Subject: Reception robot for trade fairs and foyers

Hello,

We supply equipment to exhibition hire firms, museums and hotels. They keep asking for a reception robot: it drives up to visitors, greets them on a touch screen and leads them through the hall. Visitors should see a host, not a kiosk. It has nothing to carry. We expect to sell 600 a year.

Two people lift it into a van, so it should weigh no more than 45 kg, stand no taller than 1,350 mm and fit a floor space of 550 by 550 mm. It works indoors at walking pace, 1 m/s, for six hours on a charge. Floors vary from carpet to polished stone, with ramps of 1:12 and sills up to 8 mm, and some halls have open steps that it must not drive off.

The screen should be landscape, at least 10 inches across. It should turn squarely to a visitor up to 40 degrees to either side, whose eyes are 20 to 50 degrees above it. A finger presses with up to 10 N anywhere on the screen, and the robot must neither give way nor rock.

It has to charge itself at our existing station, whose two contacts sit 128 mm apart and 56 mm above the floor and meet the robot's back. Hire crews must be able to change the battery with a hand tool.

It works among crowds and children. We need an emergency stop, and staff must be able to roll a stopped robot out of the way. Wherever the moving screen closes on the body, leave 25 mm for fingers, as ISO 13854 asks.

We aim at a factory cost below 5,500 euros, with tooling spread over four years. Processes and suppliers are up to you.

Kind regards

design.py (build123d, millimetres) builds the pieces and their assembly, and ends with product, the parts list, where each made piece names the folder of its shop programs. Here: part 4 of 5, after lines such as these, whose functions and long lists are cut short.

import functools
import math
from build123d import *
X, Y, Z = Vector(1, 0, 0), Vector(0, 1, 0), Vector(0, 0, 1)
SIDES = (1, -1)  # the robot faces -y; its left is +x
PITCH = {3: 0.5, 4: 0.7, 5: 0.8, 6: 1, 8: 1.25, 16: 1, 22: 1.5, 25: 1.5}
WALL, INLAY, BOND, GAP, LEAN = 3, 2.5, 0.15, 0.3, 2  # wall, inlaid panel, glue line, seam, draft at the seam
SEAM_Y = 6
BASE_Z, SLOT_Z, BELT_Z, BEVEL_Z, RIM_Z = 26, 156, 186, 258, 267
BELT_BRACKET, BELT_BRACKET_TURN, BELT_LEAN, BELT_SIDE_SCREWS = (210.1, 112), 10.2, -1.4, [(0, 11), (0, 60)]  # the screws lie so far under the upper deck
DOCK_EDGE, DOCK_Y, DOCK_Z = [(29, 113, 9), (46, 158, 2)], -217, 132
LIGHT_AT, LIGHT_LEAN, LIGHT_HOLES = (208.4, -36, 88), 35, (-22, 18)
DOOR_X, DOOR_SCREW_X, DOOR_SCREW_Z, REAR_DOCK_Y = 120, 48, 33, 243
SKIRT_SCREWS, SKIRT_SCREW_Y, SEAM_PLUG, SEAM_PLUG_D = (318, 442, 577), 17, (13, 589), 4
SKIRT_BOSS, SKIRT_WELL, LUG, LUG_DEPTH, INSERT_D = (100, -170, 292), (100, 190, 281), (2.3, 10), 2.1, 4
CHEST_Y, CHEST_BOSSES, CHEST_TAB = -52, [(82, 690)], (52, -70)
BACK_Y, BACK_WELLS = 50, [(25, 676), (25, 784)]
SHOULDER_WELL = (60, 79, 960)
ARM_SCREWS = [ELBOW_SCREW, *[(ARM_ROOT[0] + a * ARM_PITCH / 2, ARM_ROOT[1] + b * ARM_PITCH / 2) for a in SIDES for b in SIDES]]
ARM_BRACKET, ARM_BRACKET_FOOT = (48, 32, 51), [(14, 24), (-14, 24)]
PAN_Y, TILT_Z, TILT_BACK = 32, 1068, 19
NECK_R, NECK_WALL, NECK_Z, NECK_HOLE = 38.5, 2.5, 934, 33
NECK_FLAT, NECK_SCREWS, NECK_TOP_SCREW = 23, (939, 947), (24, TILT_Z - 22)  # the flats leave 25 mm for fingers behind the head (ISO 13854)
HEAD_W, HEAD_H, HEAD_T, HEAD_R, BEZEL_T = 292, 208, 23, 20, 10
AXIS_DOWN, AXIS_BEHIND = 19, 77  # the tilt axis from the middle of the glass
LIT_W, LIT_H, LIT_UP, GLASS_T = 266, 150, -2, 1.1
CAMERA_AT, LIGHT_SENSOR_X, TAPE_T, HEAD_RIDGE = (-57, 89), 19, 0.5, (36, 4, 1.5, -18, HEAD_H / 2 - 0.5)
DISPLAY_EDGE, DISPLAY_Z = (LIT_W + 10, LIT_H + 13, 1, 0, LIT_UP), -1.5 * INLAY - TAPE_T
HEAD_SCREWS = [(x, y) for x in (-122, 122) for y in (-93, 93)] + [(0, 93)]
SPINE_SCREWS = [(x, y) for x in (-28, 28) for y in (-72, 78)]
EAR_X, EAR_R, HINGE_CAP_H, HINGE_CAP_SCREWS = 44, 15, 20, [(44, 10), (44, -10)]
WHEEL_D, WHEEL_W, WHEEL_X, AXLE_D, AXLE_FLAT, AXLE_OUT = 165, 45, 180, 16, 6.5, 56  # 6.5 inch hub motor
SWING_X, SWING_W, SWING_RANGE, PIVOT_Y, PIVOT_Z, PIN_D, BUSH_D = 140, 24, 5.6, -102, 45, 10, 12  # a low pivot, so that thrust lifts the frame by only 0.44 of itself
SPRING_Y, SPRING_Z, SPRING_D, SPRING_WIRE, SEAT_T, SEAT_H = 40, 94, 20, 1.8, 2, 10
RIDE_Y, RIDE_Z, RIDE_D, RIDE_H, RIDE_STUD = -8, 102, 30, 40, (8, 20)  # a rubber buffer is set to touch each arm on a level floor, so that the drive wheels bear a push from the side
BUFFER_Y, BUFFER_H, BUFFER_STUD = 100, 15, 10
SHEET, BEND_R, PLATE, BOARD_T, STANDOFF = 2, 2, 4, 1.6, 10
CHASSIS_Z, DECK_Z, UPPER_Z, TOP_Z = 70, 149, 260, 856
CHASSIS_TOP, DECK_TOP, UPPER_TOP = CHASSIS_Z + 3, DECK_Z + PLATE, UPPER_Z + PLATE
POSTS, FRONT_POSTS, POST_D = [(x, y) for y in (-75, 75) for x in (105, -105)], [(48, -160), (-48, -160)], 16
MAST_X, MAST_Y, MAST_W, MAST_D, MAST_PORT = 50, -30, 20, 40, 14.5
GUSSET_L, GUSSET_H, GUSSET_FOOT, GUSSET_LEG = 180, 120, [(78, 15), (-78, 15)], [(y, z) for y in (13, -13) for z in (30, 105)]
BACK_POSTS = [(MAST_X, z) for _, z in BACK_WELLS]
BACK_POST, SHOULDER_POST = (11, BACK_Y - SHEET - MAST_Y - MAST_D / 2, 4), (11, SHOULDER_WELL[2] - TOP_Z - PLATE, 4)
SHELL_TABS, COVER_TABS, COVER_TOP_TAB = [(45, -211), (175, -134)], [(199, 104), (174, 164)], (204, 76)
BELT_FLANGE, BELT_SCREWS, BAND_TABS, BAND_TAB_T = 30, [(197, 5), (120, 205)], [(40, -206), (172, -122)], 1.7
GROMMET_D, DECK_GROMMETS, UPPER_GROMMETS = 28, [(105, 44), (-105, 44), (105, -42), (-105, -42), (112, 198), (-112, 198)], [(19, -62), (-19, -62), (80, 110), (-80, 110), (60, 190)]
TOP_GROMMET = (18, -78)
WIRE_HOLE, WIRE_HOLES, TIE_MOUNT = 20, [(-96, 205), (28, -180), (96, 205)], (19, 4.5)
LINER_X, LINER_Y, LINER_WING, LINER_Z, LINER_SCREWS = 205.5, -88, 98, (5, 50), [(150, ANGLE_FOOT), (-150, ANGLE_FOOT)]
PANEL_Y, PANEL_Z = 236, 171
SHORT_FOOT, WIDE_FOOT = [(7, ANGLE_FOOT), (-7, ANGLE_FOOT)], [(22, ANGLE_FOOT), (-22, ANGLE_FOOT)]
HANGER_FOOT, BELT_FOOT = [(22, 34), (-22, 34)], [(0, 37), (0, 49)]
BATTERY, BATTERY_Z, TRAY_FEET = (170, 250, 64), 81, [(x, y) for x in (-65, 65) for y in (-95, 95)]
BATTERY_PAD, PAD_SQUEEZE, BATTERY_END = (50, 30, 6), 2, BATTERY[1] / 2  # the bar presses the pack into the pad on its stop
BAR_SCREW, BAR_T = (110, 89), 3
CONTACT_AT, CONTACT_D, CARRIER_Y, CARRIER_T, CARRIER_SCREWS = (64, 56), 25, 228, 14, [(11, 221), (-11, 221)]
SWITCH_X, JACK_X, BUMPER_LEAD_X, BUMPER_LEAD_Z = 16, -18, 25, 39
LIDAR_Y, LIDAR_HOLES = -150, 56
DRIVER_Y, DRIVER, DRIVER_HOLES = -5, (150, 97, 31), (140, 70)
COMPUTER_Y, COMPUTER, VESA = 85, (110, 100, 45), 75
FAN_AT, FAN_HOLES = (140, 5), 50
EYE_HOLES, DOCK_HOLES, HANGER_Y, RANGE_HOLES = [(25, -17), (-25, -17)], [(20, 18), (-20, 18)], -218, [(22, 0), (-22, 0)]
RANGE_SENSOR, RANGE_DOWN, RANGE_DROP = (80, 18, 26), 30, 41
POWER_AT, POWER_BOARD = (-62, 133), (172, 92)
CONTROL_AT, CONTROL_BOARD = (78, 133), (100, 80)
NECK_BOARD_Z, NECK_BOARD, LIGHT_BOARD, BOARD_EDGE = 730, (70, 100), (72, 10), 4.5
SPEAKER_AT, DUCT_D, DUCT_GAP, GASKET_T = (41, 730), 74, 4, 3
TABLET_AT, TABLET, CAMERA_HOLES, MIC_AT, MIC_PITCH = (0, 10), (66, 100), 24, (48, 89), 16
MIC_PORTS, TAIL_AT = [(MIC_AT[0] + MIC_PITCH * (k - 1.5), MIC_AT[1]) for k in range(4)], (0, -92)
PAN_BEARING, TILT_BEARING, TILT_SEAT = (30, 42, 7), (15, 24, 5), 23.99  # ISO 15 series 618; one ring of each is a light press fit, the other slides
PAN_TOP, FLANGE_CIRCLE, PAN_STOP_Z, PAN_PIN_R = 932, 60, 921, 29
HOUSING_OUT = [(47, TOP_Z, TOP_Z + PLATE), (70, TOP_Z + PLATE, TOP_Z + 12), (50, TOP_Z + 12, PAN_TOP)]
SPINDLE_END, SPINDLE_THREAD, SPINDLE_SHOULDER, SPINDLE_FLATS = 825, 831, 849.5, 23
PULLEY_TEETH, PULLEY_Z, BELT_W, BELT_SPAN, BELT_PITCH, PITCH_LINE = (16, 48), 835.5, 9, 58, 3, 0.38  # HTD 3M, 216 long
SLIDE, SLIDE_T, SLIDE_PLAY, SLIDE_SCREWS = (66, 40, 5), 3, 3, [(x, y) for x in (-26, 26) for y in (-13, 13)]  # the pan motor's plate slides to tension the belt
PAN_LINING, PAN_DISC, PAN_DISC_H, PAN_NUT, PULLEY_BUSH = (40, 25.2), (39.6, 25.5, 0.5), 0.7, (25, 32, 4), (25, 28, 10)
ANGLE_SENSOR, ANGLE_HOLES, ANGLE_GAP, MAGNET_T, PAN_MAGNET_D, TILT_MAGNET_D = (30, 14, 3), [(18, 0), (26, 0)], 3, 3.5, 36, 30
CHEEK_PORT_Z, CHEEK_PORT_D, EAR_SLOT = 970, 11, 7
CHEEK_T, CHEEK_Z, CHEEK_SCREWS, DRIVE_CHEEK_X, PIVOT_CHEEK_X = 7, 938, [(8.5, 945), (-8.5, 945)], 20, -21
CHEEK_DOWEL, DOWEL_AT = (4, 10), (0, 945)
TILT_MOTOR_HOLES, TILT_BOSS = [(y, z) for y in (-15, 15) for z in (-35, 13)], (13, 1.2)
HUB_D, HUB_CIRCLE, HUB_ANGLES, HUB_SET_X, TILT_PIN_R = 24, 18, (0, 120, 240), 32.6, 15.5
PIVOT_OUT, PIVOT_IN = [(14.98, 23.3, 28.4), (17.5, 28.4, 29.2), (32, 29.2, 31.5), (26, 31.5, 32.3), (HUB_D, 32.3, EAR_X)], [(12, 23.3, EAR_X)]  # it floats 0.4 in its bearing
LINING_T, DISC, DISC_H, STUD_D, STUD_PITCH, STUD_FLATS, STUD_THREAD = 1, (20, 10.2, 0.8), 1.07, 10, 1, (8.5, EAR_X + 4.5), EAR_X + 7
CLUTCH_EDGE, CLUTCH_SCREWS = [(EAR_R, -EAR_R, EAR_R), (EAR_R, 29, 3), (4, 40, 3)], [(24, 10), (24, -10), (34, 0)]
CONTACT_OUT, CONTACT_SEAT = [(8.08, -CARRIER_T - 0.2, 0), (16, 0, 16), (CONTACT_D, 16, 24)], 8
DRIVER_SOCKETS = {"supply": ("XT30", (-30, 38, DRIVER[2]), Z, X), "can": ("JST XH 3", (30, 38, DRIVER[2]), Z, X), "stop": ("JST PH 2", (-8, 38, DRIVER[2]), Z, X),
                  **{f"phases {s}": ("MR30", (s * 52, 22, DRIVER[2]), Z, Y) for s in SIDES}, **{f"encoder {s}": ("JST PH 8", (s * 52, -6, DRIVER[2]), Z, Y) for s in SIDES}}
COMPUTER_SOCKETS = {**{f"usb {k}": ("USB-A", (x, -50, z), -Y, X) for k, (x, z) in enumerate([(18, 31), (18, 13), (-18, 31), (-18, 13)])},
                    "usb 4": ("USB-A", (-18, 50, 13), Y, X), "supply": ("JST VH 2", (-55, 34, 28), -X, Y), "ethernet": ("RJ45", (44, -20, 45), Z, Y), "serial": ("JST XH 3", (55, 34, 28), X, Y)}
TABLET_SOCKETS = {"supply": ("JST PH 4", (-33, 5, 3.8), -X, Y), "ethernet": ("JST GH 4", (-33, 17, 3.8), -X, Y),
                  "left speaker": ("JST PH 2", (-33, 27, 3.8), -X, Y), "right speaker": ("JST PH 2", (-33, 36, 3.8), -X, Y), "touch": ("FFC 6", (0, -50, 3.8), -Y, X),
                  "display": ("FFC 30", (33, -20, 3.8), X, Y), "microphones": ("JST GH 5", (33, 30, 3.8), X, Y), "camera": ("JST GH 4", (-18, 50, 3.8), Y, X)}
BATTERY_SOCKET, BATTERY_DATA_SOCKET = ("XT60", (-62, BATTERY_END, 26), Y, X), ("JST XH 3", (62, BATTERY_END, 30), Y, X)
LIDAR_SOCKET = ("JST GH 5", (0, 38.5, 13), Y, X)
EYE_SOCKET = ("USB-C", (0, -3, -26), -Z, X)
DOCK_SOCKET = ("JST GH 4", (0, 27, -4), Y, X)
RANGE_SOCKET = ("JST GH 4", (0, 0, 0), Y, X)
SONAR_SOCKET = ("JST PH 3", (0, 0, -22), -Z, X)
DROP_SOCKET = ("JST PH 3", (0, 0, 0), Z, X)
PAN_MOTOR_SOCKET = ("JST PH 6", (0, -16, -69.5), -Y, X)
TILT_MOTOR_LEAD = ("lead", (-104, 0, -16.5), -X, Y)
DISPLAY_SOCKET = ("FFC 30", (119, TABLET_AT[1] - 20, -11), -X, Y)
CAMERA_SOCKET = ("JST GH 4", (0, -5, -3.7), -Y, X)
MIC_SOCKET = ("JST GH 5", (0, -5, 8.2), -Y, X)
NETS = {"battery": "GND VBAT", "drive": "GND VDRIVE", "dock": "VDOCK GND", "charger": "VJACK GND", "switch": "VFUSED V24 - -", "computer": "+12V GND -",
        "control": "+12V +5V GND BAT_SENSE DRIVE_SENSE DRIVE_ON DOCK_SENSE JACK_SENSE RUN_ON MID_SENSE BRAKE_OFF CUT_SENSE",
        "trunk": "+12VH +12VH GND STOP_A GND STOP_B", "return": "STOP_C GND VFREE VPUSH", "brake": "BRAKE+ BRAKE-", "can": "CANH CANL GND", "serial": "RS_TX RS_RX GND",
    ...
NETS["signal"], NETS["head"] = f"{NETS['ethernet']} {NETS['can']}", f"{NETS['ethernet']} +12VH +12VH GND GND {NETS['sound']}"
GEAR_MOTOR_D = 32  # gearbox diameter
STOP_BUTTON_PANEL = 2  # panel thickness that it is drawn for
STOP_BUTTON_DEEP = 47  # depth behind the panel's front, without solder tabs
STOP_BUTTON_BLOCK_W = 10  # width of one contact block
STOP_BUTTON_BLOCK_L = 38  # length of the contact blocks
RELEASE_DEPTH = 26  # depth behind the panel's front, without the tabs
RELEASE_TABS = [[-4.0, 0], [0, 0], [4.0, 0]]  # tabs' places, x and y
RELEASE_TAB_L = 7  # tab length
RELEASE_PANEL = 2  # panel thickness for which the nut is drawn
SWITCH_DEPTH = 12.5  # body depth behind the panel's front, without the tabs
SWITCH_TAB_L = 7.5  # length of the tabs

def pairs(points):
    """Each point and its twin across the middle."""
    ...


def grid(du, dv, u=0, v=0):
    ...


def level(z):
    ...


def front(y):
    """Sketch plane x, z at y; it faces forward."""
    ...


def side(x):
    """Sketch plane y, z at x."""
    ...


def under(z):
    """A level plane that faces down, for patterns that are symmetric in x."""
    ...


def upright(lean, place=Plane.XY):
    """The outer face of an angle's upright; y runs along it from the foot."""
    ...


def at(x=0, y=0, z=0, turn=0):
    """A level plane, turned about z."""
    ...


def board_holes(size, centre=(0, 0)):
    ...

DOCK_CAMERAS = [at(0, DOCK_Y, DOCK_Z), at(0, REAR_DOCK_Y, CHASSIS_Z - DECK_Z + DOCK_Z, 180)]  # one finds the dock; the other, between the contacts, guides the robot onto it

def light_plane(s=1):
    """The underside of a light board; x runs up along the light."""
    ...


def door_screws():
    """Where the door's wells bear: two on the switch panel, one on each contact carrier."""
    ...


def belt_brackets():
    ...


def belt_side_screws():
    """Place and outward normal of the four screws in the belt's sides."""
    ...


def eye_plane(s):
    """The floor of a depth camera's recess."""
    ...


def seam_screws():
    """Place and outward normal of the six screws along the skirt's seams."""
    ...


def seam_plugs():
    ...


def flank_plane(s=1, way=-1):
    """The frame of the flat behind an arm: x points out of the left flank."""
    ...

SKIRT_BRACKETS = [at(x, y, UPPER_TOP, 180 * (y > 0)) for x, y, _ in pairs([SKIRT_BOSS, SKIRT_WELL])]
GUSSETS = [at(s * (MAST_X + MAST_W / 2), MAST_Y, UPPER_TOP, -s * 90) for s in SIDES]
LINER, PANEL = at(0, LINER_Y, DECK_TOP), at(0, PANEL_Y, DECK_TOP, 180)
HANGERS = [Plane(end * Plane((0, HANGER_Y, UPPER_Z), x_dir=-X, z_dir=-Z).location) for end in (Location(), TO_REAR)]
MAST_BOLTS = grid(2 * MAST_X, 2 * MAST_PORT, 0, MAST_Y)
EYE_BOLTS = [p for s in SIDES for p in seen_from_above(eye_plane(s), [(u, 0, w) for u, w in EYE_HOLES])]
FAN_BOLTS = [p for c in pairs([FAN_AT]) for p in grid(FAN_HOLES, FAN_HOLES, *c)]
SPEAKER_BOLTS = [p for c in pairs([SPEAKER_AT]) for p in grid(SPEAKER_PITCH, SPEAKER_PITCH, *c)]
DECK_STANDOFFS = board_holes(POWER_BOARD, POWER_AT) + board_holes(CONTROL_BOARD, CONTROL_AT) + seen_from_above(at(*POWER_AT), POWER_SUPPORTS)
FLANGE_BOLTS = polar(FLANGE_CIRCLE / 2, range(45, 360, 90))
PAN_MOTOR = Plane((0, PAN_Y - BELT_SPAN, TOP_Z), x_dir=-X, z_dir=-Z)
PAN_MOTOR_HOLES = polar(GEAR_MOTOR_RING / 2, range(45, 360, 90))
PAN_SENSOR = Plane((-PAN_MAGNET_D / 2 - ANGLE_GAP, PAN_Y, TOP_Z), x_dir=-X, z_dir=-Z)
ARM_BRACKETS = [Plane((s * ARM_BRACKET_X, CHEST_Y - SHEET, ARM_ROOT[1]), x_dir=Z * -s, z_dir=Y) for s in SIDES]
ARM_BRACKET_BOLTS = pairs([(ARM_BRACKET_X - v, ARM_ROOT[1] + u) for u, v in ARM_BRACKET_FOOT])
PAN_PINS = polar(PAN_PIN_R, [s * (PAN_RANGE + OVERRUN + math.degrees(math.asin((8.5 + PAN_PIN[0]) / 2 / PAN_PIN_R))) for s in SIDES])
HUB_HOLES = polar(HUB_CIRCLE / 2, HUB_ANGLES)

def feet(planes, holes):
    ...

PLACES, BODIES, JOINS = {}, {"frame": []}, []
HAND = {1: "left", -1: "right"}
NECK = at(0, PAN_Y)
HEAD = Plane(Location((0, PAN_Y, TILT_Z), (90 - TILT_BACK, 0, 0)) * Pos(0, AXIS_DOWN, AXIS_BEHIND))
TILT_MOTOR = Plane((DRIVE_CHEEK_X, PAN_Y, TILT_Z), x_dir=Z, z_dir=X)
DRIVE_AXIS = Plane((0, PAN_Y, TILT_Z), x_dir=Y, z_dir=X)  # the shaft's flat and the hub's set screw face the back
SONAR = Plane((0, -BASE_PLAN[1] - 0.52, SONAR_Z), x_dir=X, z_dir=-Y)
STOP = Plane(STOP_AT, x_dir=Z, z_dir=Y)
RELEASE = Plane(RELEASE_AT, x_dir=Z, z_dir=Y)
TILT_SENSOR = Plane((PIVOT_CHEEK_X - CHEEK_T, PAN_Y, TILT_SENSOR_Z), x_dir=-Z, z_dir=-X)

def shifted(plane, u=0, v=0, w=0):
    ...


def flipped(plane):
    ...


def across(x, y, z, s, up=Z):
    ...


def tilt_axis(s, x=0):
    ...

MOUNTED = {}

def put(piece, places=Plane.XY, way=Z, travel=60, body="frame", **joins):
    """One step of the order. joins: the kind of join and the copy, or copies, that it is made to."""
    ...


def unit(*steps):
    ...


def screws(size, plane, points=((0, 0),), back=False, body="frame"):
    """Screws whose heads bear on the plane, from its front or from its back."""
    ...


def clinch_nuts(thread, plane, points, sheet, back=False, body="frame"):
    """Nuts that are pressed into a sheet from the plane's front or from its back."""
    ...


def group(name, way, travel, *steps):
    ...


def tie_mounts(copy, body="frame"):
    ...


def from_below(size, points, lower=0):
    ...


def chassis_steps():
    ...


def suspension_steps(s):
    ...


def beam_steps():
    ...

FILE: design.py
def scanner_deck_steps():
    top, boards, shank_ends = level(DECK_TOP), DECK_Z + STANDOFF, front(CARRIER_Y + CONTACT_OUT[0][1])
    on_panel = lambda x, w=0: Plane((x, PANEL_Y + w, PANEL_Z), x_dir=X, z_dir=Y)
    return [
        *group("scanner deck", Z, 100, put("Scanner deck"),
               put("Board standoff", [at(*p, DECK_Z) for p in DECK_STANDOFFS], -Z, press="Scanner deck-1"),
               put("Grommet", [at(*p, DECK_Z) for p in DECK_GROMMETS]), *tie_mounts("Scanner deck-1"),
               put("Rubber buffer", [flipped(at(s * SWING_X, BUFFER_Y, DECK_Z)) for s in SIDES], -Z),
               *[step for s in SIDES for place in [at(s * SWING_X, RIDE_Y)] for step in (
                   *group(f"{HAND[s]} ride buffer", -Z, 40, put("Ride buffer", place.offset(RIDE_Z)), put("Buffer nut", place.offset(DECK_Z - 4), travel=25)),
                   put("Buffer nut", place.offset(DECK_TOP), travel=20))],
               put("Spring seat", [flipped(at(s * SWING_X, SPRING_Y, DECK_Z)) for s in SIDES], -Z),
               screws("ISO7380 M4x16 with thread lock", level(DECK_Z - SEAT_H), pairs([(SWING_X, SPRING_Y)]), True),
               put("Dock camera", DOCK_CAMERAS[0], -Z), screws("ISO7380 M3x8", top, feet(DOCK_CAMERAS[:1], DOCK_HOLES)),
               put("Slot liner", LINER), screws("ISO7380 M4x8", LINER.offset(SHEET), LINER_SCREWS),
               put("Lidar scanner", at(0, LIDAR_Y, DECK_TOP)), screws("ISO7380 M3x8", at(0, LIDAR_Y, DECK_Z), grid(LIDAR_HOLES, LIDAR_HOLES), True),
               *group("switch panel", Z, 60, put("Switch panel", PANEL), clinch_nuts(4, front(PANEL_Y - SHEET), pairs([(DOOR_SCREW_X, PANEL_Z)]), "Switch panel")),
               screws("ISO7380 M4x8", PANEL.offset(SHEET), WIDE_FOOT),
               unit(put("Main switch", on_panel(SWITCH_X), Y, snap="Switch panel-1"), put("Main switch rocker", on_panel(SWITCH_X), body="rocker")),
               put("Charge socket", on_panel(JACK_X), Y), put("Socket nut", on_panel(JACK_X, -SHEET - 4), -Y, 15),
               put("Wheel driver", at(0, DRIVER_Y, DECK_TOP)), screws("ISO7380 M4x8", at(0, DRIVER_Y, DECK_TOP + 4), grid(*DRIVER_HOLES)),
               put("Power board", at(*POWER_AT, boards)), put("Motion controller", at(*CONTROL_AT, boards)),
               screws("ISO7380 M3x6", level(boards + BOARD_T), DECK_STANDOFFS)),
        screws("ISO7380 M6x16", top, FRONT_POSTS), screws("ISO4026 M6x25 with thread lock", level(DECK_TOP + 10.5), POSTS),
        put("Upper post", [at(*p, DECK_TOP) for p in POSTS]),
        put("Large washer M4", [shifted(shank_ends, *p) for p in pairs([CONTACT_AT])], -Y, 20), screws("ISO7380 M4x8 with thread lock", shank_ends.offset(1), pairs([CONTACT_AT]))]


def base_cover_steps():
    steps = [
        *group("lower shell", -Y, 260, put("Lower shell"),
               put("Dock window", shifted(front(DOCK_Y), 0, DOCK_Z), -Y, glue="Lower shell-1"), put("Ultrasonic sensor", SONAR, -Y, snap="Lower shell-1"),
               put("Bumper switch", way=-Y, travel=100, glue="Lower shell-1"), put("Bumper", way=-Y, travel=150, glue="Lower shell-1")),
        from_below("ISO7380 M4x8", pairs(SHELL_TABS), INLAY)]
    for s in SIDES:
        steps += [
            *group(f"{HAND[s]} wheel cover", X * s, 150, put(f"Wheel cover {HAND[s]}"), put(f"Diffuser {HAND[s]}", way=X * s, glue=f"Wheel cover {HAND[s]}-1"),
                   put("Light board", light_plane(s), X * -s), screws("TAPPING 2.2x6.5", light_plane(s), [(u, 0) for u in LIGHT_HOLES], True)),
            from_below("ISO7380 M4x8", [(s * x, y) for x, y in COVER_TABS], INLAY),
            screws("ISO7380 M4x8", at(s * COVER_TOP_TAB[0], COVER_TOP_TAB[1], DECK_TOP + INLAY))]
    return steps


def upper_deck_steps():
    top, bottom, flanges = level(UPPER_TOP), level(UPPER_Z), level(UPPER_TOP + SHEET)
    return [
        *group("upper deck", Z, 100, put("Upper deck"), put("Grommet", [at(*p, UPPER_Z) for p in UPPER_GROMMETS]), *tie_mounts("Upper deck-1"),
               put("Mast upright", [at(s * MAST_X, MAST_Y, UPPER_TOP, 90 - s * 90) for s in SIDES]), screws("ISO4762 M6x16", bottom, MAST_BOLTS, True),
               put("Mast gusset", GUSSETS), screws("ISO7380 M4x8", flanges, feet(GUSSETS, GUSSET_FOOT)),
               *[screws("ISO7380 M4x8", across(s * (MAST_X + MAST_W / 2 + SHEET), MAST_Y, UPPER_TOP, s, Y * s), GUSSET_LEG) for s in SIDES],
               put("Navigation computer", at(0, COMPUTER_Y, UPPER_TOP)), screws("ISO7380 M4x10", bottom, grid(VESA, VESA, 0, COMPUTER_Y), True),
               put("Fan", [at(*p, UPPER_TOP) for p in pairs([FAN_AT])]), screws("ISO7380 M4x20", top.offset(15), FAN_BOLTS),
               put("Skirt bracket", SKIRT_BRACKETS[:2]),
               *[step for s, place in zip(SIDES, SKIRT_BRACKETS[2:]) for step in group(
                   f"{HAND[s]} rear skirt bracket", Z, 60, put("Skirt bracket", place),
                   clinch_nuts(4, front(SKIRT_WELL[1] - SHEET), [(s * SKIRT_WELL[0], SKIRT_WELL[2])], "Skirt bracket"))],
               screws("ISO7380 M4x8", flanges, feet(SKIRT_BRACKETS, SHORT_FOOT)),
               put("Depth camera", [eye_plane(s) for s in SIDES], -Z), screws("ISO7380 M3x8", top, EYE_BOLTS),
               *[step for end, place in zip(("front", "rear"), HANGERS) for face in [shifted(upright(RANGE_DOWN, place), 0, RANGE_DROP)] for step in group(
                   f"{end} range sensor", -Z, 80, put("Sensor hanger", place), put("Range sensor", Plane(face.location * Rot(-90, 0, 0)), face.z_dir),
                   screws("ISO7380 M3x6", face.offset(-SHEET), RANGE_HOLES, True))],
               *[step for s, place in zip(SIDES, belt_brackets()) for step in group(
                   f"{HAND[s]} belt bracket", -Z, 80, put("Belt bracket", place), clinch_nuts(3, upright(BELT_LEAN, place).offset(-SHEET), BELT_SIDE_SCREWS, "Belt bracket", True))],
               screws("ISO7380 M4x8", level(UPPER_Z - SHEET), feet(HANGERS, HANGER_FOOT) + feet(belt_brackets(), BELT_FOOT), True)),
        screws("ISO7380 M6x16", top, POSTS)]


def belt_steps():
    """The belt closes the boards' bay once all its plugs are in."""
    return [
        put("Belt", travel=700), screws("ISO7380 M4x8", level(RIM_Z), pairs(BELT_SCREWS)),
        *[screws("ISO7380 M3x8", Plane(point, z_dir=normal).offset(0.02)) for point, normal in belt_side_screws()],
        *group("band", -Y, 150, put("Belt band"), *[put("Eye window", eye_plane(s), eye_plane(s).z_dir, glue="Belt band-1") for s in SIDES]),
        screws("ISO7380 M4x8", level(UPPER_TOP + BAND_TAB_T), pairs(BAND_TABS))]


def neck_steps():
    outer, inner, hubs = "Pan bearing outer ring", "Pan bearing inner ring", PULLEY_Z + BELT_W + 5
    small = at(0, PAN_Y - BELT_SPAN, PULLEY_Z, 180)
    upper_seat = NECK.offset(PAN_TOP - PAN_BEARING[2])
    washer = PULLEY_Z - 1 - LINING_T - SHEET
    nut = washer - PAN_DISC_H - PAN_DISC[2]
    on_spindle = lambda piece, z, **joins: put(piece, NECK.offset(z), -Z, 40, "neck", **joins)

    def cheek_steps(piece, s, x, *more):
        seat = tilt_axis(s, s * x + CHEEK_T - TILT_BEARING[2])
        return [*group(piece.lower(), X * s, 40, put(piece, NECK, body="neck"),
                       unit(put("Tilt bearing outer ring", seat, X * s, 30, "neck", press=f"{piece}-1"), put("Tilt bearing inner ring", seat, body="head")), *more),
                screws("ISO7380 M4x12 with thread lock", shifted(side(x + s * CHEEK_T), PAN_Y), CHEEK_SCREWS, s < 0, "neck")]

    return [
        *group("neck", Z, 60, put("Top plate"), put("Grommet", at(*TOP_GROMMET, TOP_Z)),
               put("Pan housing", NECK), screws("ISO4762 M4x12", NECK.offset(TOP_Z), FLANGE_BOLTS, True),
               screws("ISO4762 M5x6", across(HOUSING_OUT[2][0] / 2, PAN_Y, PAN_STOP_Z, 1)),
               unit(put(outer, NECK.offset(TOP_Z), -Z, press="Pan housing-1"), put(inner, NECK.offset(TOP_Z), body="neck")),
               *group("spindle", Z, 110, put("Pan spindle", NECK, body="neck"),
                      unit(put(outer, upper_seat, -Z, 110), put(inner, upper_seat, body="neck", press="Pan spindle-1")),
                      put("Pan stop pin", [shifted(NECK, *p, PAN_STOP_Z - 3) for p in PAN_PINS], -Z, 100, "neck", press="Pan spindle-1"),
                      *[put("Cheek dowel", across(x - s * CHEEK_DOWEL[1] / 2, PAN_Y, DOWEL_AT[1], s), X * s, 30, "neck", press="Pan spindle-1")
                        for s, x in zip(SIDES, (DRIVE_CHEEK_X, PIVOT_CHEEK_X))]),
               put("Spindle circlip", NECK.offset(TOP_Z - 1.6), -Z, 30, "neck", snap="Pan spindle-1"),
               put("Pan magnet", NECK.offset(SPINDLE_SHOULDER + 0.5), -Z, 40, "neck", glue="Pan spindle-1"),
               put("Angle sensor", PAN_SENSOR, -Z, 40), screws("ISO7380 M3x8", PAN_SENSOR.offset(ANGLE_SENSOR[2]), ANGLE_HOLES),
               *group("pan motor", -Z, 100, put("Pan motor plate", PAN_MOTOR),
                      unit(put("Pan motor", PAN_MOTOR, Z, 40), put("Pan motor shaft", PAN_MOTOR, body="pan motor shaft")),
                      put("Hub screw with thread lock", [shifted(PAN_MOTOR, *p, SLIDE_T) for p in PAN_MOTOR_HOLES], -Z, 30)),
               put("Large washer M4", [flipped(shifted(PAN_MOTOR, *p, -PLATE)) for p in SLIDE_SCREWS], travel=100),
               screws("ISO7380 M4x8 with thread lock", PAN_MOTOR.offset(-PLATE - 1), SLIDE_SCREWS, True),
               on_spindle("Pan clutch washer", SPINDLE_SHOULDER - SHEET), on_spindle("Pan friction washer", SPINDLE_SHOULDER - SHEET - LINING_T),
               *group("spindle pulley", -Z, 40, on_spindle("Spindle pulley", PULLEY_Z), on_spindle("Pulley bush", PULLEY_Z, press="Spindle pulley-1")),
               on_spindle("Pan friction washer", washer + SHEET), on_spindle("Pan clutch washer", washer),
               on_spindle("Pan disc spring", nut + PAN_DISC[2]), on_spindle("Pan disc spring", nut), on_spindle("Spindle nut with thread lock", nut - PAN_NUT[2]),
               put("Motor pulley", small, -Z, 30, "pan motor shaft"), screws("ISO4026 M3x6 with thread lock", across(-2.5 - 6, PAN_Y - BELT_SPAN, hubs, -1), body="pan motor shaft"),
               {**put("Timing belt", NECK.offset(PULLEY_Z + 0.5)), "in_place": "wound"},  # an endless belt, slipped on with the small pulley and tightened by sliding the motor
               put("Shoulder post", [at(x, y, TOP_Z + PLATE) for x, y, _ in pairs([SHOULDER_WELL])]), screws("ISO4762 M4x12", level(TOP_Z), pairs([SHOULDER_WELL]), True),
               *cheek_steps("Drive cheek", 1, DRIVE_CHEEK_X),
               unit(put("Tilt motor", TILT_MOTOR, -X, 60, "neck"), put("Tilt motor shaft", DRIVE_AXIS.offset(DRIVE_CHEEK_X), body="head")),
               screws("ISO7380 M4x12 with thread lock", shifted(side(DRIVE_CHEEK_X + CHEEK_T), PAN_Y, TILT_Z), TILT_MOTOR_HOLES, body="neck"),
               *cheek_steps("Pivot cheek", -1, PIVOT_CHEEK_X, *tie_mounts("Pivot cheek-1", "neck"),
                            put("Tilt stop pin", across(PIVOT_CHEEK_X - 2.4, PAN_Y, TILT_Z - TILT_PIN_R, -1), -X, 20, "neck", press="Pivot cheek-1"),
                            put("Angle sensor", TILT_SENSOR, -X, 20, "neck"), screws("ISO7380 M3x8", TILT_SENSOR.offset(ANGLE_SENSOR[2]), ANGLE_HOLES, body="neck"))),
        screws("ISO4762 M6x16", level(TOP_Z + PLATE), MAST_BOLTS)]


def chest_steps():
    face = Plane((0, CHEST_Y, NECK_BOARD_Z), x_dir=-X, z_dir=Y)
    return [
        *group("chest plate", -Y, 60, put("Chest plate"), put("Board standoff", [shifted(face, *p) for p in board_holes(NECK_BOARD)], -Y, press="Chest plate-1"),
               put("Neck board", face.offset(STANDOFF), Y), screws("ISO7380 M3x6", face.offset(STANDOFF + BOARD_T), board_holes(NECK_BOARD))),
        screws("ISO4762 M4x50", front(CHEST_Y), pairs(BACK_POSTS)),
        put("Back post", [Plane((x, MAST_Y + MAST_D / 2, z), z_dir=Y) for x, z in pairs(BACK_POSTS)], Y)]


def body_steps():
    elbow, *root = [(y - SEAM_Y, z) for y, z in ARM_SCREWS]
    inside = lambda s, depth: Plane(flank_plane(s).location * side(-s * depth).location)
    arms = [step for s, bracket in zip(SIDES, ARM_BRACKETS) for step in (
        put(f"Arm {HAND[s]}", flank_plane(s), flank_plane(s).x_dir * s), put(f"Arm pad {HAND[s]}", flank_plane(s), flank_plane(s).x_dir * s, glue=f"Arm {HAND[s]}-1"),
        screws("TAPPING 4.2x16", inside(s, WALL), [elbow], s > 0),
        *group(f"{HAND[s]} arm bracket", Y, 80, put("Arm bracket", bracket), clinch_nuts(4, bracket, ARM_BRACKET_FOOT, "Arm bracket", True)),
        screws("TAPPING 4.2x16", inside(s, WALL + SHEET), root, s > 0))]
    return [
        *[step for s in SIDES for step in (put("Neck cover", at(0, PAN_Y, 0, 90 - s * 90), Y * -s, 60, "neck"),
                                           screws("ISO7380 M3x8", front(PAN_Y - s * NECK_R), [(0, z) for z in NECK_SCREWS], s < 0, "neck"),
                                           screws("ISO7380 M3x8", front(PAN_Y - s * NECK_FLAT), [(s * NECK_TOP_SCREW[0], NECK_TOP_SCREW[1])], s < 0, "neck"))],
        *group("torso front", -Y, 200, put("Torso front"), put("Chest shield", way=-Y, glue="Torso front-1"), put("Chest visor", way=-Y, travel=100, glue="Torso front-1"), *arms),
        screws("TAPPING 4.2x16", front(CHEST_Y + SHEET), pairs(CHEST_BOSSES), True), screws("ISO7380 M4x8", level(TOP_Z + PLATE + INLAY), pairs([CHEST_TAB])),
        screws("ISO7380 M4x8", front(CHEST_Y + SHEET), ARM_BRACKET_BOLTS, True),
        *group("speakers", Y, 80, put("Speaker plate"),
               clinch_nuts(4, front(BACK_Y - SHEET), pairs(BACK_WELLS), "Speaker plate"), clinch_nuts(3, front(BACK_Y - SHEET), SPEAKER_BOLTS, "Speaker plate"),
               *[unit(*[put(f"Speaker {part}", Plane((x, BACK_Y, z), x_dir=-X, z_dir=Y), Y) for part in ("frame", "magnet", "cone", "terminals")]) for x, z in pairs([SPEAKER_AT])],
               screws("ISO7380 M3x6", front(BACK_Y + 0.8), SPEAKER_BOLTS, True),
               *[put("Speaker gasket", Plane((x, BACK_Y + 2, z), z_dir=Y), Y, glue=f"Speaker cone-{k}") for k, (x, z) in enumerate(pairs([SPEAKER_AT]), 1)]),
        screws("ISO7380 M4x10", front(BACK_Y), pairs(BACK_POSTS), True),
        *group("torso rear", Y, 150, put("Torso rear"),
               unit(put("Brake release body", RELEASE, Y), put("Brake release button", RELEASE, body="release button")), put("Brake release nut", RELEASE.offset(RELEASE_PANEL - WALL), -Y),
               unit(put("Emergency stop body", STOP, Y), put("Emergency stop head", STOP, body="stop button")),
               put("Emergency stop nut", STOP.offset(STOP_BUTTON_PANEL - WALL), -Y), put("Emergency stop contacts", STOP, -Y)),
        screws("ISO7380 M4x8", front(BACK_Y + WALL), pairs(BACK_WELLS), True),
        *group("shoulders", Z, 220, put("Shoulder ring"), put("Shoulder cap", glue="Shoulder ring-1")),
        screws("ISO7380 M4x10", level(SHOULDER_WELL[2] + WALL), pairs([SHOULDER_WELL])),
        *group("skirt front", -Y, 300, put("Skirt front"), put("Apron", way=Y, travel=250, glue="Skirt front-1"),
               *[put("Seam insert", Plane(point, z_dir=normal), -normal, 15, press="Skirt front-1") for point, normal in seam_screws()]),  # set hot
        screws("TAPPING 3.5x9.5", front(SKIRT_BOSS[1] + SHEET), pairs([SKIRT_BOSS[::2]]), True),
        put("Skirt rear", way=Y, travel=300), screws("ISO7380 M4x8", front(SKIRT_WELL[1] + WALL), pairs([SKIRT_WELL[::2]]), True),
        *[step for point, normal in seam_screws() for seat in [Plane(point, z_dir=normal).offset(0.02)] for step in (
            [put("Large washer M3", seat, normal, 10), screws("ISO7380 M3x8", seat.offset(0.8))] if round(point.Z) == SKIRT_SCREWS[1] else [screws("ISO7380 M3x6", seat)])],
        *[put("Seam plug", Plane(point, z_dir=normal).offset(0.02), normal, 10, press="Skirt rear-1") for point, normal in seam_plugs()]]


def head_steps():
    floor, back = INLAY - HEAD_T, HEAD.offset(-HEAD_T)
    on_head = lambda piece, places=HEAD, way=1, **joins: put(piece, places, HEAD.z_dir * way, 80, "head", **joins)
    ear, discs = tilt_axis(1, EAR_X + SHEET), DRIVE_AXIS.offset(EAR_X + 3 * SHEET + LINING_T)
    on_hub = lambda piece, place: put(piece, place, X, 30, "head")
    return [
        *group("hollow pivot", -X, 40, put("Hollow pivot", tilt_axis(-1), body="head"), put("Tilt magnet", tilt_axis(-1, PIVOT_OUT[-1][1]), -X, 20, "head", glue="Hollow pivot-1")),
        *group("head back", HEAD.z_dir, 70, on_head("Head plate"),
               on_head("Head standoff", [shifted(HEAD, *p, floor) for p in board_holes(TABLET, TABLET_AT)], -1, press="Head plate-1"),
               clinch_nuts(4, HEAD.offset(floor + SHEET), SPINE_SCREWS, "Head plate", body="head"),
               *[clinch_nuts(3, tilt_axis(s, EAR_X), HINGE_CAP_SCREWS, "Head plate", True, "head") for s in SIDES],
               clinch_nuts(3, tilt_axis(1, EAR_X), CLUTCH_SCREWS, "Head plate", True, "head"),
               on_head("Head back", way=-1), screws("ISO7380 M4x8", back, SPINE_SCREWS, True, "head"),
               on_head("Interface computer", shifted(HEAD, *TABLET_AT, floor + 5)),
               screws("ISO7380 M3x6", HEAD.offset(floor + 6.2), board_holes(TABLET, TABLET_AT), body="head"),
               *tie_mounts("Head back-1", "head")),
        put("Hub screw with thread lock", [shifted(tilt_axis(-1, EAR_X + SHEET), *p) for p in HUB_HOLES], -X, 12, "head"),
        *group("clutch", X, 130, on_hub("Drive hub", DRIVE_AXIS), on_hub("Friction washer", ear.offset(-LINING_T)), on_hub("Clutch plate", ear),
               on_hub("Friction washer", ear.offset(SHEET)), on_hub("Clutch washer", discs.offset(-SHEET)),
               on_hub("Disc spring", discs), on_hub("Disc spring", flipped(discs.offset(2 * DISC_H))), on_hub("Clutch nut with thread lock", discs.offset(2 * DISC_H))),
        put("Hub screw with thread lock", [shifted(ear, *p, SHEET) for p in CLUTCH_SCREWS], X, 20, "head"),
        {**screws("ISO4026 M5x8 with thread lock", Plane((HUB_SET_X, PAN_Y + 3 + 8, TILT_Z), z_dir=Y), body="head"), "travel": 40},
        *[step for s in SIDES for step in (put("Hinge cap", tilt_axis(s, EAR_X + SHEET), X * s, 120, "head"),
                                           screws("ISO7380 M3x6", tilt_axis(s, EAR_X + SHEET + 2), HINGE_CAP_SCREWS, body="head"))],
        *group("screen", HEAD.z_dir, 60, on_head("Head bezel"), on_head("Glass tape", glue="Head bezel-1"), on_head("Touch glass", glue="Glass tape-1"),
               on_head("Display tape", way=-1, glue="Head bezel-1"), on_head("Display", way=-1, glue="Display tape-1"),
               on_head("Microphone array", Plane(HEAD.location * Pos(*MIC_AT) * under(DISPLAY_Z + TAPE_T).location), -1, glue="Head bezel-1"),
               on_head("Face camera", shifted(HEAD, *CAMERA_AT, -BEZEL_T), -1),
               screws("TAPPING 2.2x6.5", shifted(HEAD, *CAMERA_AT, -BEZEL_T - 1.2), pairs([(CAMERA_HOLES / 2, 0)]), True, "head")),
        screws("TAPPING 2.9x9.5", back, HEAD_SCREWS, True, "head")]


def battery_steps():
    """All six screws are turned from behind, with the robot standing."""
    bar, wells = front(BATTERY_END + BAR_T), [p[::2] for p in door_screws()]
    return [put("Battery", at(z=BATTERY_Z), Y, 380), put("Battery bar", shifted(bar, 0, BAR_SCREW[1]), Y, 130), screws("ISO7380 M4x8", bar, pairs([BAR_SCREW]), True),
            *group("door", Y, 60, put("Battery door"), put("Dock window", upright(0, DOCK_CAMERAS[1]), Y, glue="Battery door-1")),
            screws("ISO7380 M4x8", front(PANEL_Y + WALL), wells[:2], True), screws("ISO7380 M4x12", front(CARRIER_Y + WALL), wells[2:], True)]


@functools.cache
def order():
    return [*chassis_steps(), *suspension_steps(1), *suspension_steps(-1), *beam_steps(), *scanner_deck_steps(), *base_cover_steps(), *upper_deck_steps(),
            *chest_steps(), *belt_steps(), *neck_steps(), *body_steps(), *head_steps(), *battery_steps()]

# Wiring. Free lengths between the ends and holds of each harness:

CUT_LENGTHS = {
    "Battery lead": [245], "Battery data lead": [225], "Dock lead": [230, 32, 95, 75], "Charger lead": [80], "Switch lead": [80], "Drive supply": [115], "Drive CAN": [105],
    "Drive enable": [110], "Controller supply": [75], "Floor loom": [145, 140, 32, 85, 120, 95, 130, 110, 80, 70], "Bumper lead": [95],
    "Left motor lead": [110, 120, 55, 75, 145], "Left light lead": [85, 150], "Right motor lead": [110, 120, 55, 75, 100], "Right light lead": [115, 140, 150],
    "Computer supply": [150], "Computer serial": [160], "Lidar cable": [215], "Dock camera cable": [95, 90, 305], "Rear dock camera cable": [80, 405],
    "Left depth camera cable": [47, 180], "Right depth camera cable": [47, 180], "Range sensor lead": [160, 155, 70], "Rear range sensor lead": [125], "Left fan lead": [175, 60],
    "Right fan lead": [120, 160, 60], "Power trunk": [310, 125, 130, 70], "Signal trunk": [260, 55, 70, 125, 130, 150], "Pan motor lead": [172, 60],
    "Tilt motor lead": [60, 220], "Head loom": [58, 260, 190, 34, 39, 50, 55], "Speaker lead": [85, 70, 70], "Stop lead": [175], "Stop tail": [60, 37, 95, 55, 95],
    "Display cable": [100], "Touch tail": [70], "Camera lead": [62], "Microphone lead": [63],
    "Stop return": [110, 310, 115, 110, 100], "Pan angle lead": [80, 105], "Tilt angle lead": [70, 260, 26]}
CORE_COLOURS = ["yellow", "green", "blue", "white", "orange", "grey", "violet", "brown"]
KEYED = "by a label with the socket's number, which the board has in print"


def placed(copy):
    piece, k = copy.rsplit("-", 1)
    return PLACES[piece][int(k) - 1]


def plug(name, copy, socket, **more):
    """An end at a bought unit, from its socket in the unit's frame."""
    kind, mouth, way, row = socket
    frame = placed(copy)
    out, along = (frame.from_local_coords(v) - frame.origin for v in (way, row))
    return name, {"on": copy, "by": kind, "at": frame.from_local_coords(mouth), "out": out, "row": along, **more}


def header(name, copy, ref, **more):
    return name, {"board": copy, "ref": ref, **more}


def tie(name, copy, point, along, **more):
    return name, {"tie": copy, "at": point, "along": along, **more}


def on_mount(name, bundle, **more):
    frame = placed(MOUNTED[name])
    return tie(name.replace(" ", "_"), MOUNTED[name], frame.offset(TIE_MOUNT[1] + bundle / 2).origin, frame.x_dir, **more)


def breakout(name, point, along):
    return name, {"at": point, "along": along}


def cores(nets, size, amps=0.1, a=("a", 1), b=("b", 1)):
    """Wires from pin to pin, counted on from the first pin at each end."""
    colour = lambda k, net: "black" if net == "GND" else "red" if net[0] in "+V" else CORE_COLOURS[(k + a[1]) % 8]
    return [[net, f"{a[0]}.{a[1] + k}", f"{b[0]}.{b[1] + k}", f"{size} {colour(k, net)}", amps] for k, net in enumerate(NETS.get(nets, nets).split()) if net != "-"]


def harness(name, after, runs, wires, cover=None):
    """runs: lists of ends, holds and points that lead the way. wires: a list, or a ready-made cable. cover: one for all runs, or a list with one for each."""
    stations, lengths, ways = {}, iter(CUT_LENGTHS.get(name, ())), []
    for run, wrap in zip(runs, cover if isinstance(cover, list) else [cover] * len(runs)):
        via = []
        for item in run:
            if isinstance(item, tuple) and isinstance(item[0], str):
                stations[item[0]] = item[1]
                via += [item[0]] if item is run[-1] else [item[0], next(lengths, 0)]
            else:
                via.append(item)
        ways.append({"via": via, "cover": wrap} if wrap else via)
    ends = {key: end for key, end in stations.items() if "along" not in end}
    return {"name": name, "after": after, "ends": ends, "holds": {key: hold for key, hold in stations.items() if key not in ends}, "runs": ways,
            **({"wires": wires} if isinstance(wires, list) else {"cables": [{"from": "a", "to": "b", **wires}]})}


def base_harnesses():
    power = lambda ref, **more: header("a", "Power board-1", ref, keyed=KEYED, **more)
    control = lambda ref, name="a": header(name, "Motion controller-1", ref, keyed=KEYED)
    driver = lambda socket, name="b": plug(name, "Wheel driver-1", DRIVER_SOCKETS[socket])
    deck_on = "Upper post-1"  # the bay under the scanner deck is still open all round
    fork, side_fork, front_fork = breakout("y", (-28, 182, 62), X), breakout("y1", (122, -128, 136), -Y), breakout("y2", (22, -156, 122), -X)
    inline = lambda name, way, **more: (name, {"by": "JST PH 2", "at": (*WIRE_HOLES[1], 92), "out": way, "row": X, "after": "@lower shell", **more})
    contact = lambda k: plug(f"c{k}", f"Large washer M4-{k}", ("ring M4", (0, 0, 1), X * -SIDES[k - 1], Z))
    drop = lambda k: plug(f"d{k}", f"Drop sensor-{k}", DROP_SOCKET)
    found = [
        harness("Battery lead", deck_on, [[power("J1"), (-82, 182, 222), (-105, 194, 195), (-107, 195, 151), (-96, 190, 120), (-68, 168, 108),
                                           plug("b", "Battery-1", BATTERY_SOCKET, after="Battery bar-1")]], cores("battery", "AWG12 silicone", 15)),
        harness("Battery data lead", deck_on, [[control("J12"), (116, 178, 200), (106, 194, 151), (96, 188, 122), (66, 160, 112),
                                                plug("b", "Battery-1", BATTERY_DATA_SOCKET, after="Battery bar-1", keyed="by a label")]], cores("can", "AWG24"), "twisted"),
        harness("Dock lead", deck_on, [[power("J3"), (-116, 186, 198), (-117, 202, 151), (-104, 207, 100), (-96, 205, 70), (-84, 192, 56), on_mount("dock", 4.6), fork],
                                       [fork, (8, 196, 62), (28, 209, 58), contact(1)], [fork, (-12, 194, 60), (-26, 208, 57), contact(2)]],
                cores("VDOCK", "AWG18 silicone", 5, b=("c1", 1)) + cores("GND", "AWG18 silicone", 5, ("a", 2), ("c2", 1))),
        harness("Charger lead", deck_on, [[power("J4"), (JACK_X, 184, 196), (JACK_X, 205, 175), plug("b", "Charge socket-1", ("solder", (0, 0, -13), -Z, X), pitch=3.5)]],
                cores("charger", "AWG18 silicone", 5)),
        harness("Switch lead", deck_on, [[power("J5"), (8, 166, 197), (18, 188, 176),
                                          plug("b", "Main switch-1", ("spade 4.8", (3.5, 0, -SWITCH_DEPTH - SWITCH_TAB_L), -Z, X), pitch=7)]], cores("switch", "AWG18 silicone", 3.5)),
        harness("Drive supply", deck_on, [[power("J2"), (-48, 64, 222), driver("supply")]], cores("drive", "AWG16 silicone", 12)),
        harness("Drive CAN", deck_on, [[control("J2"), (40, 66, 205), driver("can")]], cores("can", "AWG24"), "twisted"),
        harness("Drive enable", deck_on, [[power("J9"), (-28, 68, 205), driver("stop")]], cores("enable", "AWG24")),
        harness("Controller supply", deck_on, [[power("J8"), (18, 122, 196), control("J1", "b")]], cores("control", "AWG22", 0.6)),
        harness("Floor loom", deck_on, [
            [control("J5"), (108, 100, 200), (124, 80, 195), on_mount("floor", 4.4), (118, -22, 168), (108, -44, 151), (122, -68, 138), on_mount("floor side", 4.4), side_fork],
            [side_fork, (145, -152, 105), drop(2)], [side_fork, (95, -150, 128), (55, -145, 124), front_fork], [front_fork, (-8, -180, 112), (-8, -192, 90), drop(1)],
            [front_fork, (-52, -147, 126), on_mount("floor front", 2), (-144, -152, 115), drop(3)],
            [front_fork, (2, -170, 100), plug("sonar", "Ultrasonic sensor-1", SONAR_SOCKET, keyed="by a label")],
            [front_fork, (8, -168, 126), (24, -178, 118), inline("strip", Z, mates="Bumper lead.b")]],
            [wire for k in (1, 2, 3) for wire in cores(f"+5V GND DROP{k}", "AWG26", a=("a", 3 * k - 2), b=(f"d{k}", 1))]
            + cores("+5V GND SONAR", "AWG26", a=("a", 10), b=("sonar", 1)) + cores("GND BUMPER", "AWG26", a=("a", 13), b=("strip", 1))),
        harness("Bumper lead", "@lower shell", [[plug("a", "Bumper switch-1", ("lead", (BUMPER_LEAD_X, -230.5, BUMPER_LEAD_Z), Y, X)), (26, -192, 39), (*WIRE_HOLES[1], CHASSIS_Z),
                                                 inline("b", -Z, mates="Floor loom.strip")]], cores("GND BUMPER", "AWG26"))]
    for k, s in enumerate(SIDES, 1):
        split = breakout("y", (s * 88, 30, 222), X * -s)
        route = [(130, 112, 186)] if s > 0 else [(35, 85, 185), on_mount("across", 1.9), (-85, 64, 160), (-120, 64, 160)]
        found += [
            harness(f"{HAND[s].title()} motor lead", deck_on, [
                [plug("a", f"Hub motor stator-{k}", ("lead", (0, 0, AXLE_OUT), Z, X)), (s * 98, 10, 86), (s * 102, 48, 90),
                 tie("post", f"Lower post-{k + 2}", (POSTS[k + 1][0], POSTS[k + 1][1] - POST_D / 2 - 3.3, 118), Z), (s * 105, 50, 151), split],
                [split, driver(f"phases {s}")], [split, (s * 58, 4, 212), driver(f"encoder {s}", "c")],
                [split, (30, 78, 222) if s > 0 else (-88, 74, 212), header("d", "Power board-1", f"J{10 + k}", keyed=KEYED)]],
                cores("PHASE_U PHASE_V PHASE_W", "AWG18 silicone", 6) + cores("+5V GND HALL_U HALL_V HALL_W ENC_A ENC_B NTC", "AWG28", a=("a", 4), b=("c", 1))
                + cores("brake", "AWG26", 0.35, ("a", 12), ("d", 1)), "braid"),
            harness(f"{HAND[s].title()} light lead", deck_on, [[control(f"J{6 + k}"), *route, on_mount(f"{HAND[s]} light", 1.9), (s * 200, 62, 170), (s * 213, 25, 160),
                                                                header("b", f"Light board-{k}", "J1")]], cores("light", "AWG26"))]
    return found


def deck_harnesses():
    computer = lambda socket, name="b", **more: plug(name, "Navigation computer-1", COMPUTER_SOCKETS[socket], **more)
    control = lambda ref, name="a": header(name, "Motion controller-1", ref, keyed=KEYED)
    power = lambda ref: header("a", "Power board-1", ref, keyed=KEYED)
    mast = lambda k, bundle: [tie(f"mast{z}", f"Mast upright-{k}", (SIDES[k - 1] * MAST_X, MAST_Y + (MAST_D + bundle) / 2, z), Z) for z in (410, 530, 655)]
    usb, deck_on, split = {"kind": "USB cable", "d": 3.5, "amps": 0.5}, "@upper deck", breakout("y", (62, 40, 372), Vector(0, -1, 0.4))
    return [
        harness("Computer supply", deck_on, [[power("J6"), (-86, 128, 220), (-80, 114, 262), (-76, 118, 288), computer("supply")]], cores("computer", "AWG20", 1.3)),
        harness("Computer serial", deck_on, [[control("J4"), (86, 140, 220), (80, 114, 262), (76, 118, 288), computer("serial")]], cores("serial", "AWG26"), "twisted"),
        harness("Lidar cable", deck_on, [[plug("a", "Lidar scanner-1", LIDAR_SOCKET), (0, -86, 168), (12, -60, 195), (15, -58, 262), (17, -30, 279), computer("usb 1")]], usb),
        harness("Dock camera cable", "Upper post-1", [[plug("a", "Dock camera-2", DOCK_SOCKET), (-14, -148, 136), on_mount("dock camera", 3.5), on_mount("dock camera side", 3.5), (-122, -70, 138),
                                                       (-108, -44, 151), (-70, -52, 215), (-15, -58, 262), (-17, -30, 279), computer("usb 3", after="@chest plate")]], usb),
        harness("Rear dock camera cable", deck_on, [[plug("a", "Dock camera-1", DOCK_SOCKET), (6, 182, 52), on_mount("rear camera", 3.5), (80, 186, 52), (96, 204, 70), (114, 201, 151),
                                                     (88, 196, 220), (60, 190, 262), (20, 200, 281), computer("usb 4")]], usb),
        *[harness(f"{HAND[s].title()} depth camera cable", deck_on, [[plug("a", f"Depth camera-{k}", EYE_SOCKET), on_mount(f"{HAND[s]} eye", 3.5), (s * 40, -88, 246), (s * 22, -66, 262),
                                                                      (s * 19, -40, 292), computer(f"usb {2 * k - 2}")]], usb) for k, s in enumerate(SIDES, 1)],
        harness("Range sensor lead", deck_on, [[control("J6"), (56, 70, 235), on_mount("range rear", 2.4), (0, -60, 246), on_mount("range", 2.4), (0, -165, 244),
                                                plug("b", "Range sensor-1", RANGE_SOCKET)]], cores("range", "AWG26")),
        harness("Rear range sensor lead", deck_on, [[control("J13"), (30, 162, 222), (6, 180, 238), plug("b", "Range sensor-2", RANGE_SOCKET)]], cores("rear range", "AWG26")),
        *[harness(f"{HAND[s].title()} fan lead", deck_on, [[control(f"J{8 + k}"), *([(105, 125, 220)] if s > 0 else [(25, 140, 235), on_mount("fan", 1.9), (-70, 118, 242)]), (s * 86, 110, 262),
                                                            (s * 105, 112, 278), on_mount(f"{HAND[s]} fan", 1.9), plug("b", f"Fan-{k}", ("lead", (-s * 10, 30, 6), Y, X))]], cores("fan", "AWG26", 0.15))
          for k, s in enumerate(SIDES, 1)],
        harness("Power trunk", "@chest plate", [[power("J7"), (-80, 104, 262), (-76, 80, 320), (-58, 10, 365), *mast(2, 5.4), (-30, -8, 680), header("b", "Neck board-1", "J1")]],
                [[*wire[:4], 0.1 if wire[0].startswith("STOP") else 2.3] for wire in cores("trunk", "AWG22")], "braid"),
        harness("Stop return", "@chest plate", [[power("J10"), (20, 160, 235), on_mount("return", 4), (72, 118, 248), (83, 106, 262), (84, 84, 345), (34, 6, 372),
                                                 *[tie(f"mast{z}", "Mast upright-1", (MAST_X - (MAST_W + 4) / 2, MAST_Y, z), Z) for z in (430, 540, 645)],
                                                 (32, -8, 690), header("b", "Neck board-1", "J11")]], cores("return", "AWG24", 0.7), "braid"),
        harness("Signal trunk", "@chest plate", [[control("J3"), (66, 135, 220), (76, 104, 262), (74, 90, 330), split], [computer("ethernet", "c"), split],
                                                 [split, *mast(1, 3.8), (20, -2, 700), (-4, -8, 755), header("b", "Neck board-1", "J2")]],
                cores("can", "AWG26", b=("b", 5)) + [wire for pair, pins in (("TX+", (1, 1)), ("TX-", (2, 2)), ("RX+", (3, 3)), ("RX-", (6, 4)))
                                                     for wire in cores(f"ETH_{pair}", "AWG26", 0.1, ("c", pins[0]), ("b", pins[1]))], "twisted")]


def head_harnesses():
    neck = lambda ref: header("a", "Neck board-1", ref, keyed=KEYED)
    tablet = lambda socket, name="a", **more: plug(name, "Interface computer-1", TABLET_SOCKETS[socket], **more)
    post = lambda k, bundle: tie("post", f"Back post-{k + 2}", (SIDES[k - 1] * (MAST_X - (BACK_POST[0] + bundle) / 2), 5, BACK_POSTS[1][1]), Y)
    over_post = lambda up, y: tie("post", "Back post-4", (-MAST_X, y, BACK_POSTS[1][1] + up * (BACK_POST[0] + 1.8) / 2), Y)
    in_head = HEAD.from_local_coords
    on_cheek, tied = on_mount("cheek", 4.6), on_mount("head", 4.6, after="@head back")
    on_motor = tie("motor", "Pan motor-1", PAN_MOTOR.from_local_coords((0, -GEAR_MOTOR_D / 2 - 1.5, -28)), Z)
    stop_fork, release_fork, speaker_fork = breakout("y", (-58, 62, 808), X), breakout("y1", (30, 64, 797), X), breakout("y", (0, 4, 690), -Z)
    sensor = lambda k: plug("b", f"Angle sensor-{k}", ("lead", (ANGLE_SENSOR[0], 0, ANGLE_SENSOR[2] / 2), X, Y))
    inline = lambda name, way, mate: (name, {"by": "JST SM 6", "at": (-78, 30, 790), "out": way, "row": X, "mates": mate, "after": "@torso rear"})
    terminal = lambda name, s: plug(name, "Emergency stop contacts-1", ("ferrule", (0, s * STOP_BUTTON_BLOCK_L / 2, 8 - STOP_BUTTON_DEEP), Y * s, X), pitch=STOP_BUTTON_BLOCK_W)
    tags = lambda k: plug(f"s{k}", f"Speaker terminals-{k}", ("solder", (0, -33, -21.25), -Y, X), pitch=6)
    return [
        harness("Pan motor lead", "@neck", [[neck("J3"), (16, -24, 788), (16, -52, 804), (*TOP_GROMMET, TOP_Z), on_motor, (0, -60, 912), plug("b", "Pan motor-1", PAN_MOTOR_SOCKET)]],
                cores("pan", "AWG26", 0.5), "twisted"),
        harness("Tilt motor lead", "@neck", [[neck("J4"), post(1, 2.9), (30, PAN_Y, 796), (4, PAN_Y, 830), plug("b", "Tilt motor-1", TILT_MOTOR_LEAD)]], cores("tilt", "AWG26 PTFE", 1)),
        harness("Pan angle lead", "@neck", [[neck("J9"), (-42, -4, 750), over_post(-1, 14), (-66, PAN_Y, 810), sensor(1)]], cores("pan angle", "AWG28 PTFE"), "twisted"),
        harness("Tilt angle lead", "@neck", [[neck("J10"), (-36, -8, 778), over_post(1, 12), (-28, PAN_Y - 4, 802), (-1, PAN_Y - 5, 830), (-3, PAN_Y - 5, 945),
                                              (PIVOT_CHEEK_X - CHEEK_T / 2, PAN_Y, CHEEK_PORT_Z), on_mount("tilt angle", 1.8), sensor(2)]], cores("tilt angle", "AWG28 PTFE"), "twisted"),
        harness("Head loom", "@neck", [
            [neck("J5"), post(2, 3.8), (-30, PAN_Y, 796), (-4, PAN_Y, 830), (-5, PAN_Y + 2, 945), on_cheek],
            [on_cheek, (-16, PAN_Y + 2, TILT_Z - 12), (-35, PAN_Y, TILT_Z), in_head((-57, -AXIS_DOWN, -68)), in_head((-57, -AXIS_DOWN + 2, -24)), tied],
            *[[tied, tablet(socket, name, after="@head back", keyed="by a label")] for name, socket in zip("bcde", ("supply", "ethernet", "left speaker", "right speaker"))]],
            cores("ethernet", "AWG28 PTFE", b=("c", 1)) + cores("+12VH +12VH GND GND", "AWG24 PTFE", 1.5, ("a", 5))
            + cores("SPK_L1 SPK_L2", "AWG26 PTFE", 0.8, ("a", 9), ("d", 1)) + cores("SPK_R1 SPK_R2", "AWG26 PTFE", 0.8, ("a", 11), ("e", 1)),
            ["twisted", "braid", *["twisted"] * 4]),  # a braid over the twisted wires guards them in the hollow pivot and the head plate's ear
        harness("Speaker lead", "@speakers", [[neck("J7"), (-20, -6, 735), speaker_fork], *[[speaker_fork, (s * 24, 20, 674), tags(k)] for k, s in enumerate(SIDES, 1)]],
                cores("SPK_L1 SPK_L2", "AWG24", 0.8, b=("s1", 1)) + cores("SPK_R1 SPK_R2", "AWG24", 0.8, ("a", 3), ("s2", 1))),
        harness("Stop lead", "@speakers", [[neck("J6"), (5, 0, 712), (-40, 2, 735), (-76, 18, 748), inline("b", -Z, "Stop tail.a")]],
                cores("STOP_A +12VH STOP_B VMOTOR", "AWG22 silicone", 1.6) + cores("VFREE VPUSH", "AWG22 silicone", 0.7, ("a", 6), ("b", 5))),
        harness("Stop tail", "Emergency stop contacts-1", [
            [inline("a", Z, "Stop lead.b"), (-76, 46, 822), stop_fork], [stop_fork, terminal("c", -1)], [stop_fork, (-20, 64, 797), release_fork], [release_fork, (48, 56, 806), terminal("b", 1)],
            [release_fork, (64, 44, 808), (60, 34, 828), plug("d", "Brake release body-1", ("solder", (0, 0, -RELEASE_DEPTH - RELEASE_TAB_L), -Z, X), pitch=2 * RELEASE_TABS[-1][0])]],
            [[net, f"a.{pin}", to, f"AWG22 silicone {colour}", 1.6] for pin, (net, to, colour)
             in enumerate(zip(NETS["stop"].split(), ("b.1", "b.2", "c.1", "c.2"), ("green", "red", "white", "red")), 1)] + cores("VFREE VPUSH", "AWG22 silicone", 0.7, ("a", 5), ("d", 1))),
        harness("Display cable", "@head back", [[tablet("display"), plug("b", "Display-1", DISPLAY_SOCKET)]],  # 30-pin eDP: lanes, AUX, hot plug, backlight supply, enable and PWM
                {"kind": "FFC 30-way 0.5 pitch, screened, 100 ohm", "amps": 0.4}),
        harness("Touch tail", "Touch glass-1", [[plug("a", "Touch glass-1", ("lead", (*TAIL_AT, -GLASS_T), -Z, X)), tablet("touch", "b")]], {"kind": "FFC 6-way 0.5 pitch", "amps": 0.1}),
        harness("Camera lead", "@head back", [[tablet("camera"), plug("b", "Face camera-1", CAMERA_SOCKET)]], cores("+5V D- D+ GND", "AWG30 PTFE", 0.2), "twisted"),
        harness("Microphone lead", "@head back", [[tablet("microphones"), plug("b", "Microphone array-1", MIC_SOCKET)]], cores("+3V3 GND CLOCK DATA0 DATA1", "AWG30 PTFE"))]


def harnesses():
    order()
    return [*base_harnesses(), *deck_harnesses(), *head_harnesses()]


# Pieces

SILVER, GUNMETAL, CHARCOAL = "#c6c5c2 paint", "#68686b paint", "#3a3b3e paint"
CASTOR = "swivel castor, top plate 60 x 60, 50 x 20 rubber, 40 kg"
HUB_MOTOR = "brushless hub motor 6.5 inch, 24 V 150 W, 4 N m, with Hall sensors, 4096-line encoder and spring-applied brake 24 V 8 W, 4 N m, soft rubber tread with a dry friction of at least 0.6"
PAN_GEAR_MOTOR = "planetary gear motor 32 mm, 12 V, 35 rpm, 0.8 N m, encoder, output in two ball bearings for 200 N radial at 10 mm"
TILT_GEAR_MOTOR = "worm gear motor 12 V 10 rpm, 3.5 N m, 58 x 40, shaft 8 mm, encoder"
THIN_BEARING = "thin section bearing 30 x 42 x 7, radial, 2.9 kN"
SPEAKER = "full-range loudspeaker 78 x 78 x 34, 4 ohm, 10 W"
ROCKER = "rectangular rocker switch 21 x 15, cut-out 19.2 x 13, 1-pole, 10 A"
STOP_BUTTON = "emergency stop button 22 mm, 40 mm head, twist release, 2 NC"
PUSH_BUTTON = "panel push button 16 mm, momentary, flush, 3 A"


def tapped(d, mouths, depth, male=False):
    return [{"male": male, "d": d, "pitch": PITCH[d], "from": list(p), "to": list(Vector(p) + depth)} for p in mouths]


def bought(name, *known, **more):
    return {"bought": name, **dict(zip(("material", "finish", "grams"), known)), **more}


def copies(piece, part):
    order()
    return [place.location * part for place in PLACES[piece]]


def hinge(name, on, moves, point, axis, **more):
    return {"name": name, "type": "hinge", "on": on, "moves": moves, "at": point, "axis": axis, **more}


MADE = {
    "Lower shell": ("ABS", SILVER),
    "Bumper": ("rubber EPDM", "black rubber"),
    "Wheel cover left": ("ABS", CHARCOAL),
    "Wheel cover right": ("ABS", CHARCOAL),
    "Diffuser left": ("PC", "#5fd4ff plastic"),
    "Diffuser right": ("PC", "#5fd4ff plastic"),
    "Battery door": ("ABS", CHARCOAL),
    "Belt": ("ABS", SILVER),
    "Belt band": ("ABS", "#58585a paint"),
    "Skirt front": ("ABS", GUNMETAL),
    "Skirt rear": ("ABS", GUNMETAL),
    "Apron": ("ABS", SILVER),
    "Torso front": ("ABS", SILVER),
    "Torso rear": ("ABS", SILVER),
    "Chest shield": ("ABS", "#6b6966 paint"),
    "Chest visor": ("PC", "black plastic"),
    "Shoulder ring": ("ABS", SILVER),
    "Shoulder cap": ("ABS", CHARCOAL),
    "Arm left": ("ABS", SILVER),
    "Arm right": ("ABS", SILVER),
    "Arm pad left": ("ABS", GUNMETAL),
    "Arm pad right": ("ABS", GUNMETAL),
    "Neck cover": ("ABS", CHARCOAL),
    "Head bezel": ("PC-ABS", "black plastic"),
    "Head back": ("PC-ABS", SILVER),
    "Hinge cap": ("ABS", CHARCOAL),
    "Eye window": ("acrylic", "#101114 plastic"),
    "Dock window": ("acrylic", "#101114 plastic"),
    "Chassis": ("mild steel S235", "black paint"),
    "Scanner deck": ("aluminium 5052-H32", "black paint"),
    "Upper deck": ("mild steel S235", "black paint"),
    "Top plate": ("aluminium 5052-H32", "aluminium"),
    "Chest plate": ("steel DC01", "zinc steel"),
    "Speaker plate": ("steel DC01", "zinc steel"),
    "Battery tray": ("steel DC01", "zinc steel"),
    "Battery stop": ("steel DC01", "zinc steel"),
    "Battery bracket": ("steel DC01", "zinc steel"),
    "Skirt bracket": ("steel DC01", "zinc steel"),
    "Mast gusset": ("steel DC01", "zinc steel"),
    "Sensor hanger": ("steel DC01", "zinc steel"),
    "Head plate": ("structural steel S355", "zinc steel"),
    "Battery bar": ("mild steel S235", "zinc steel"),
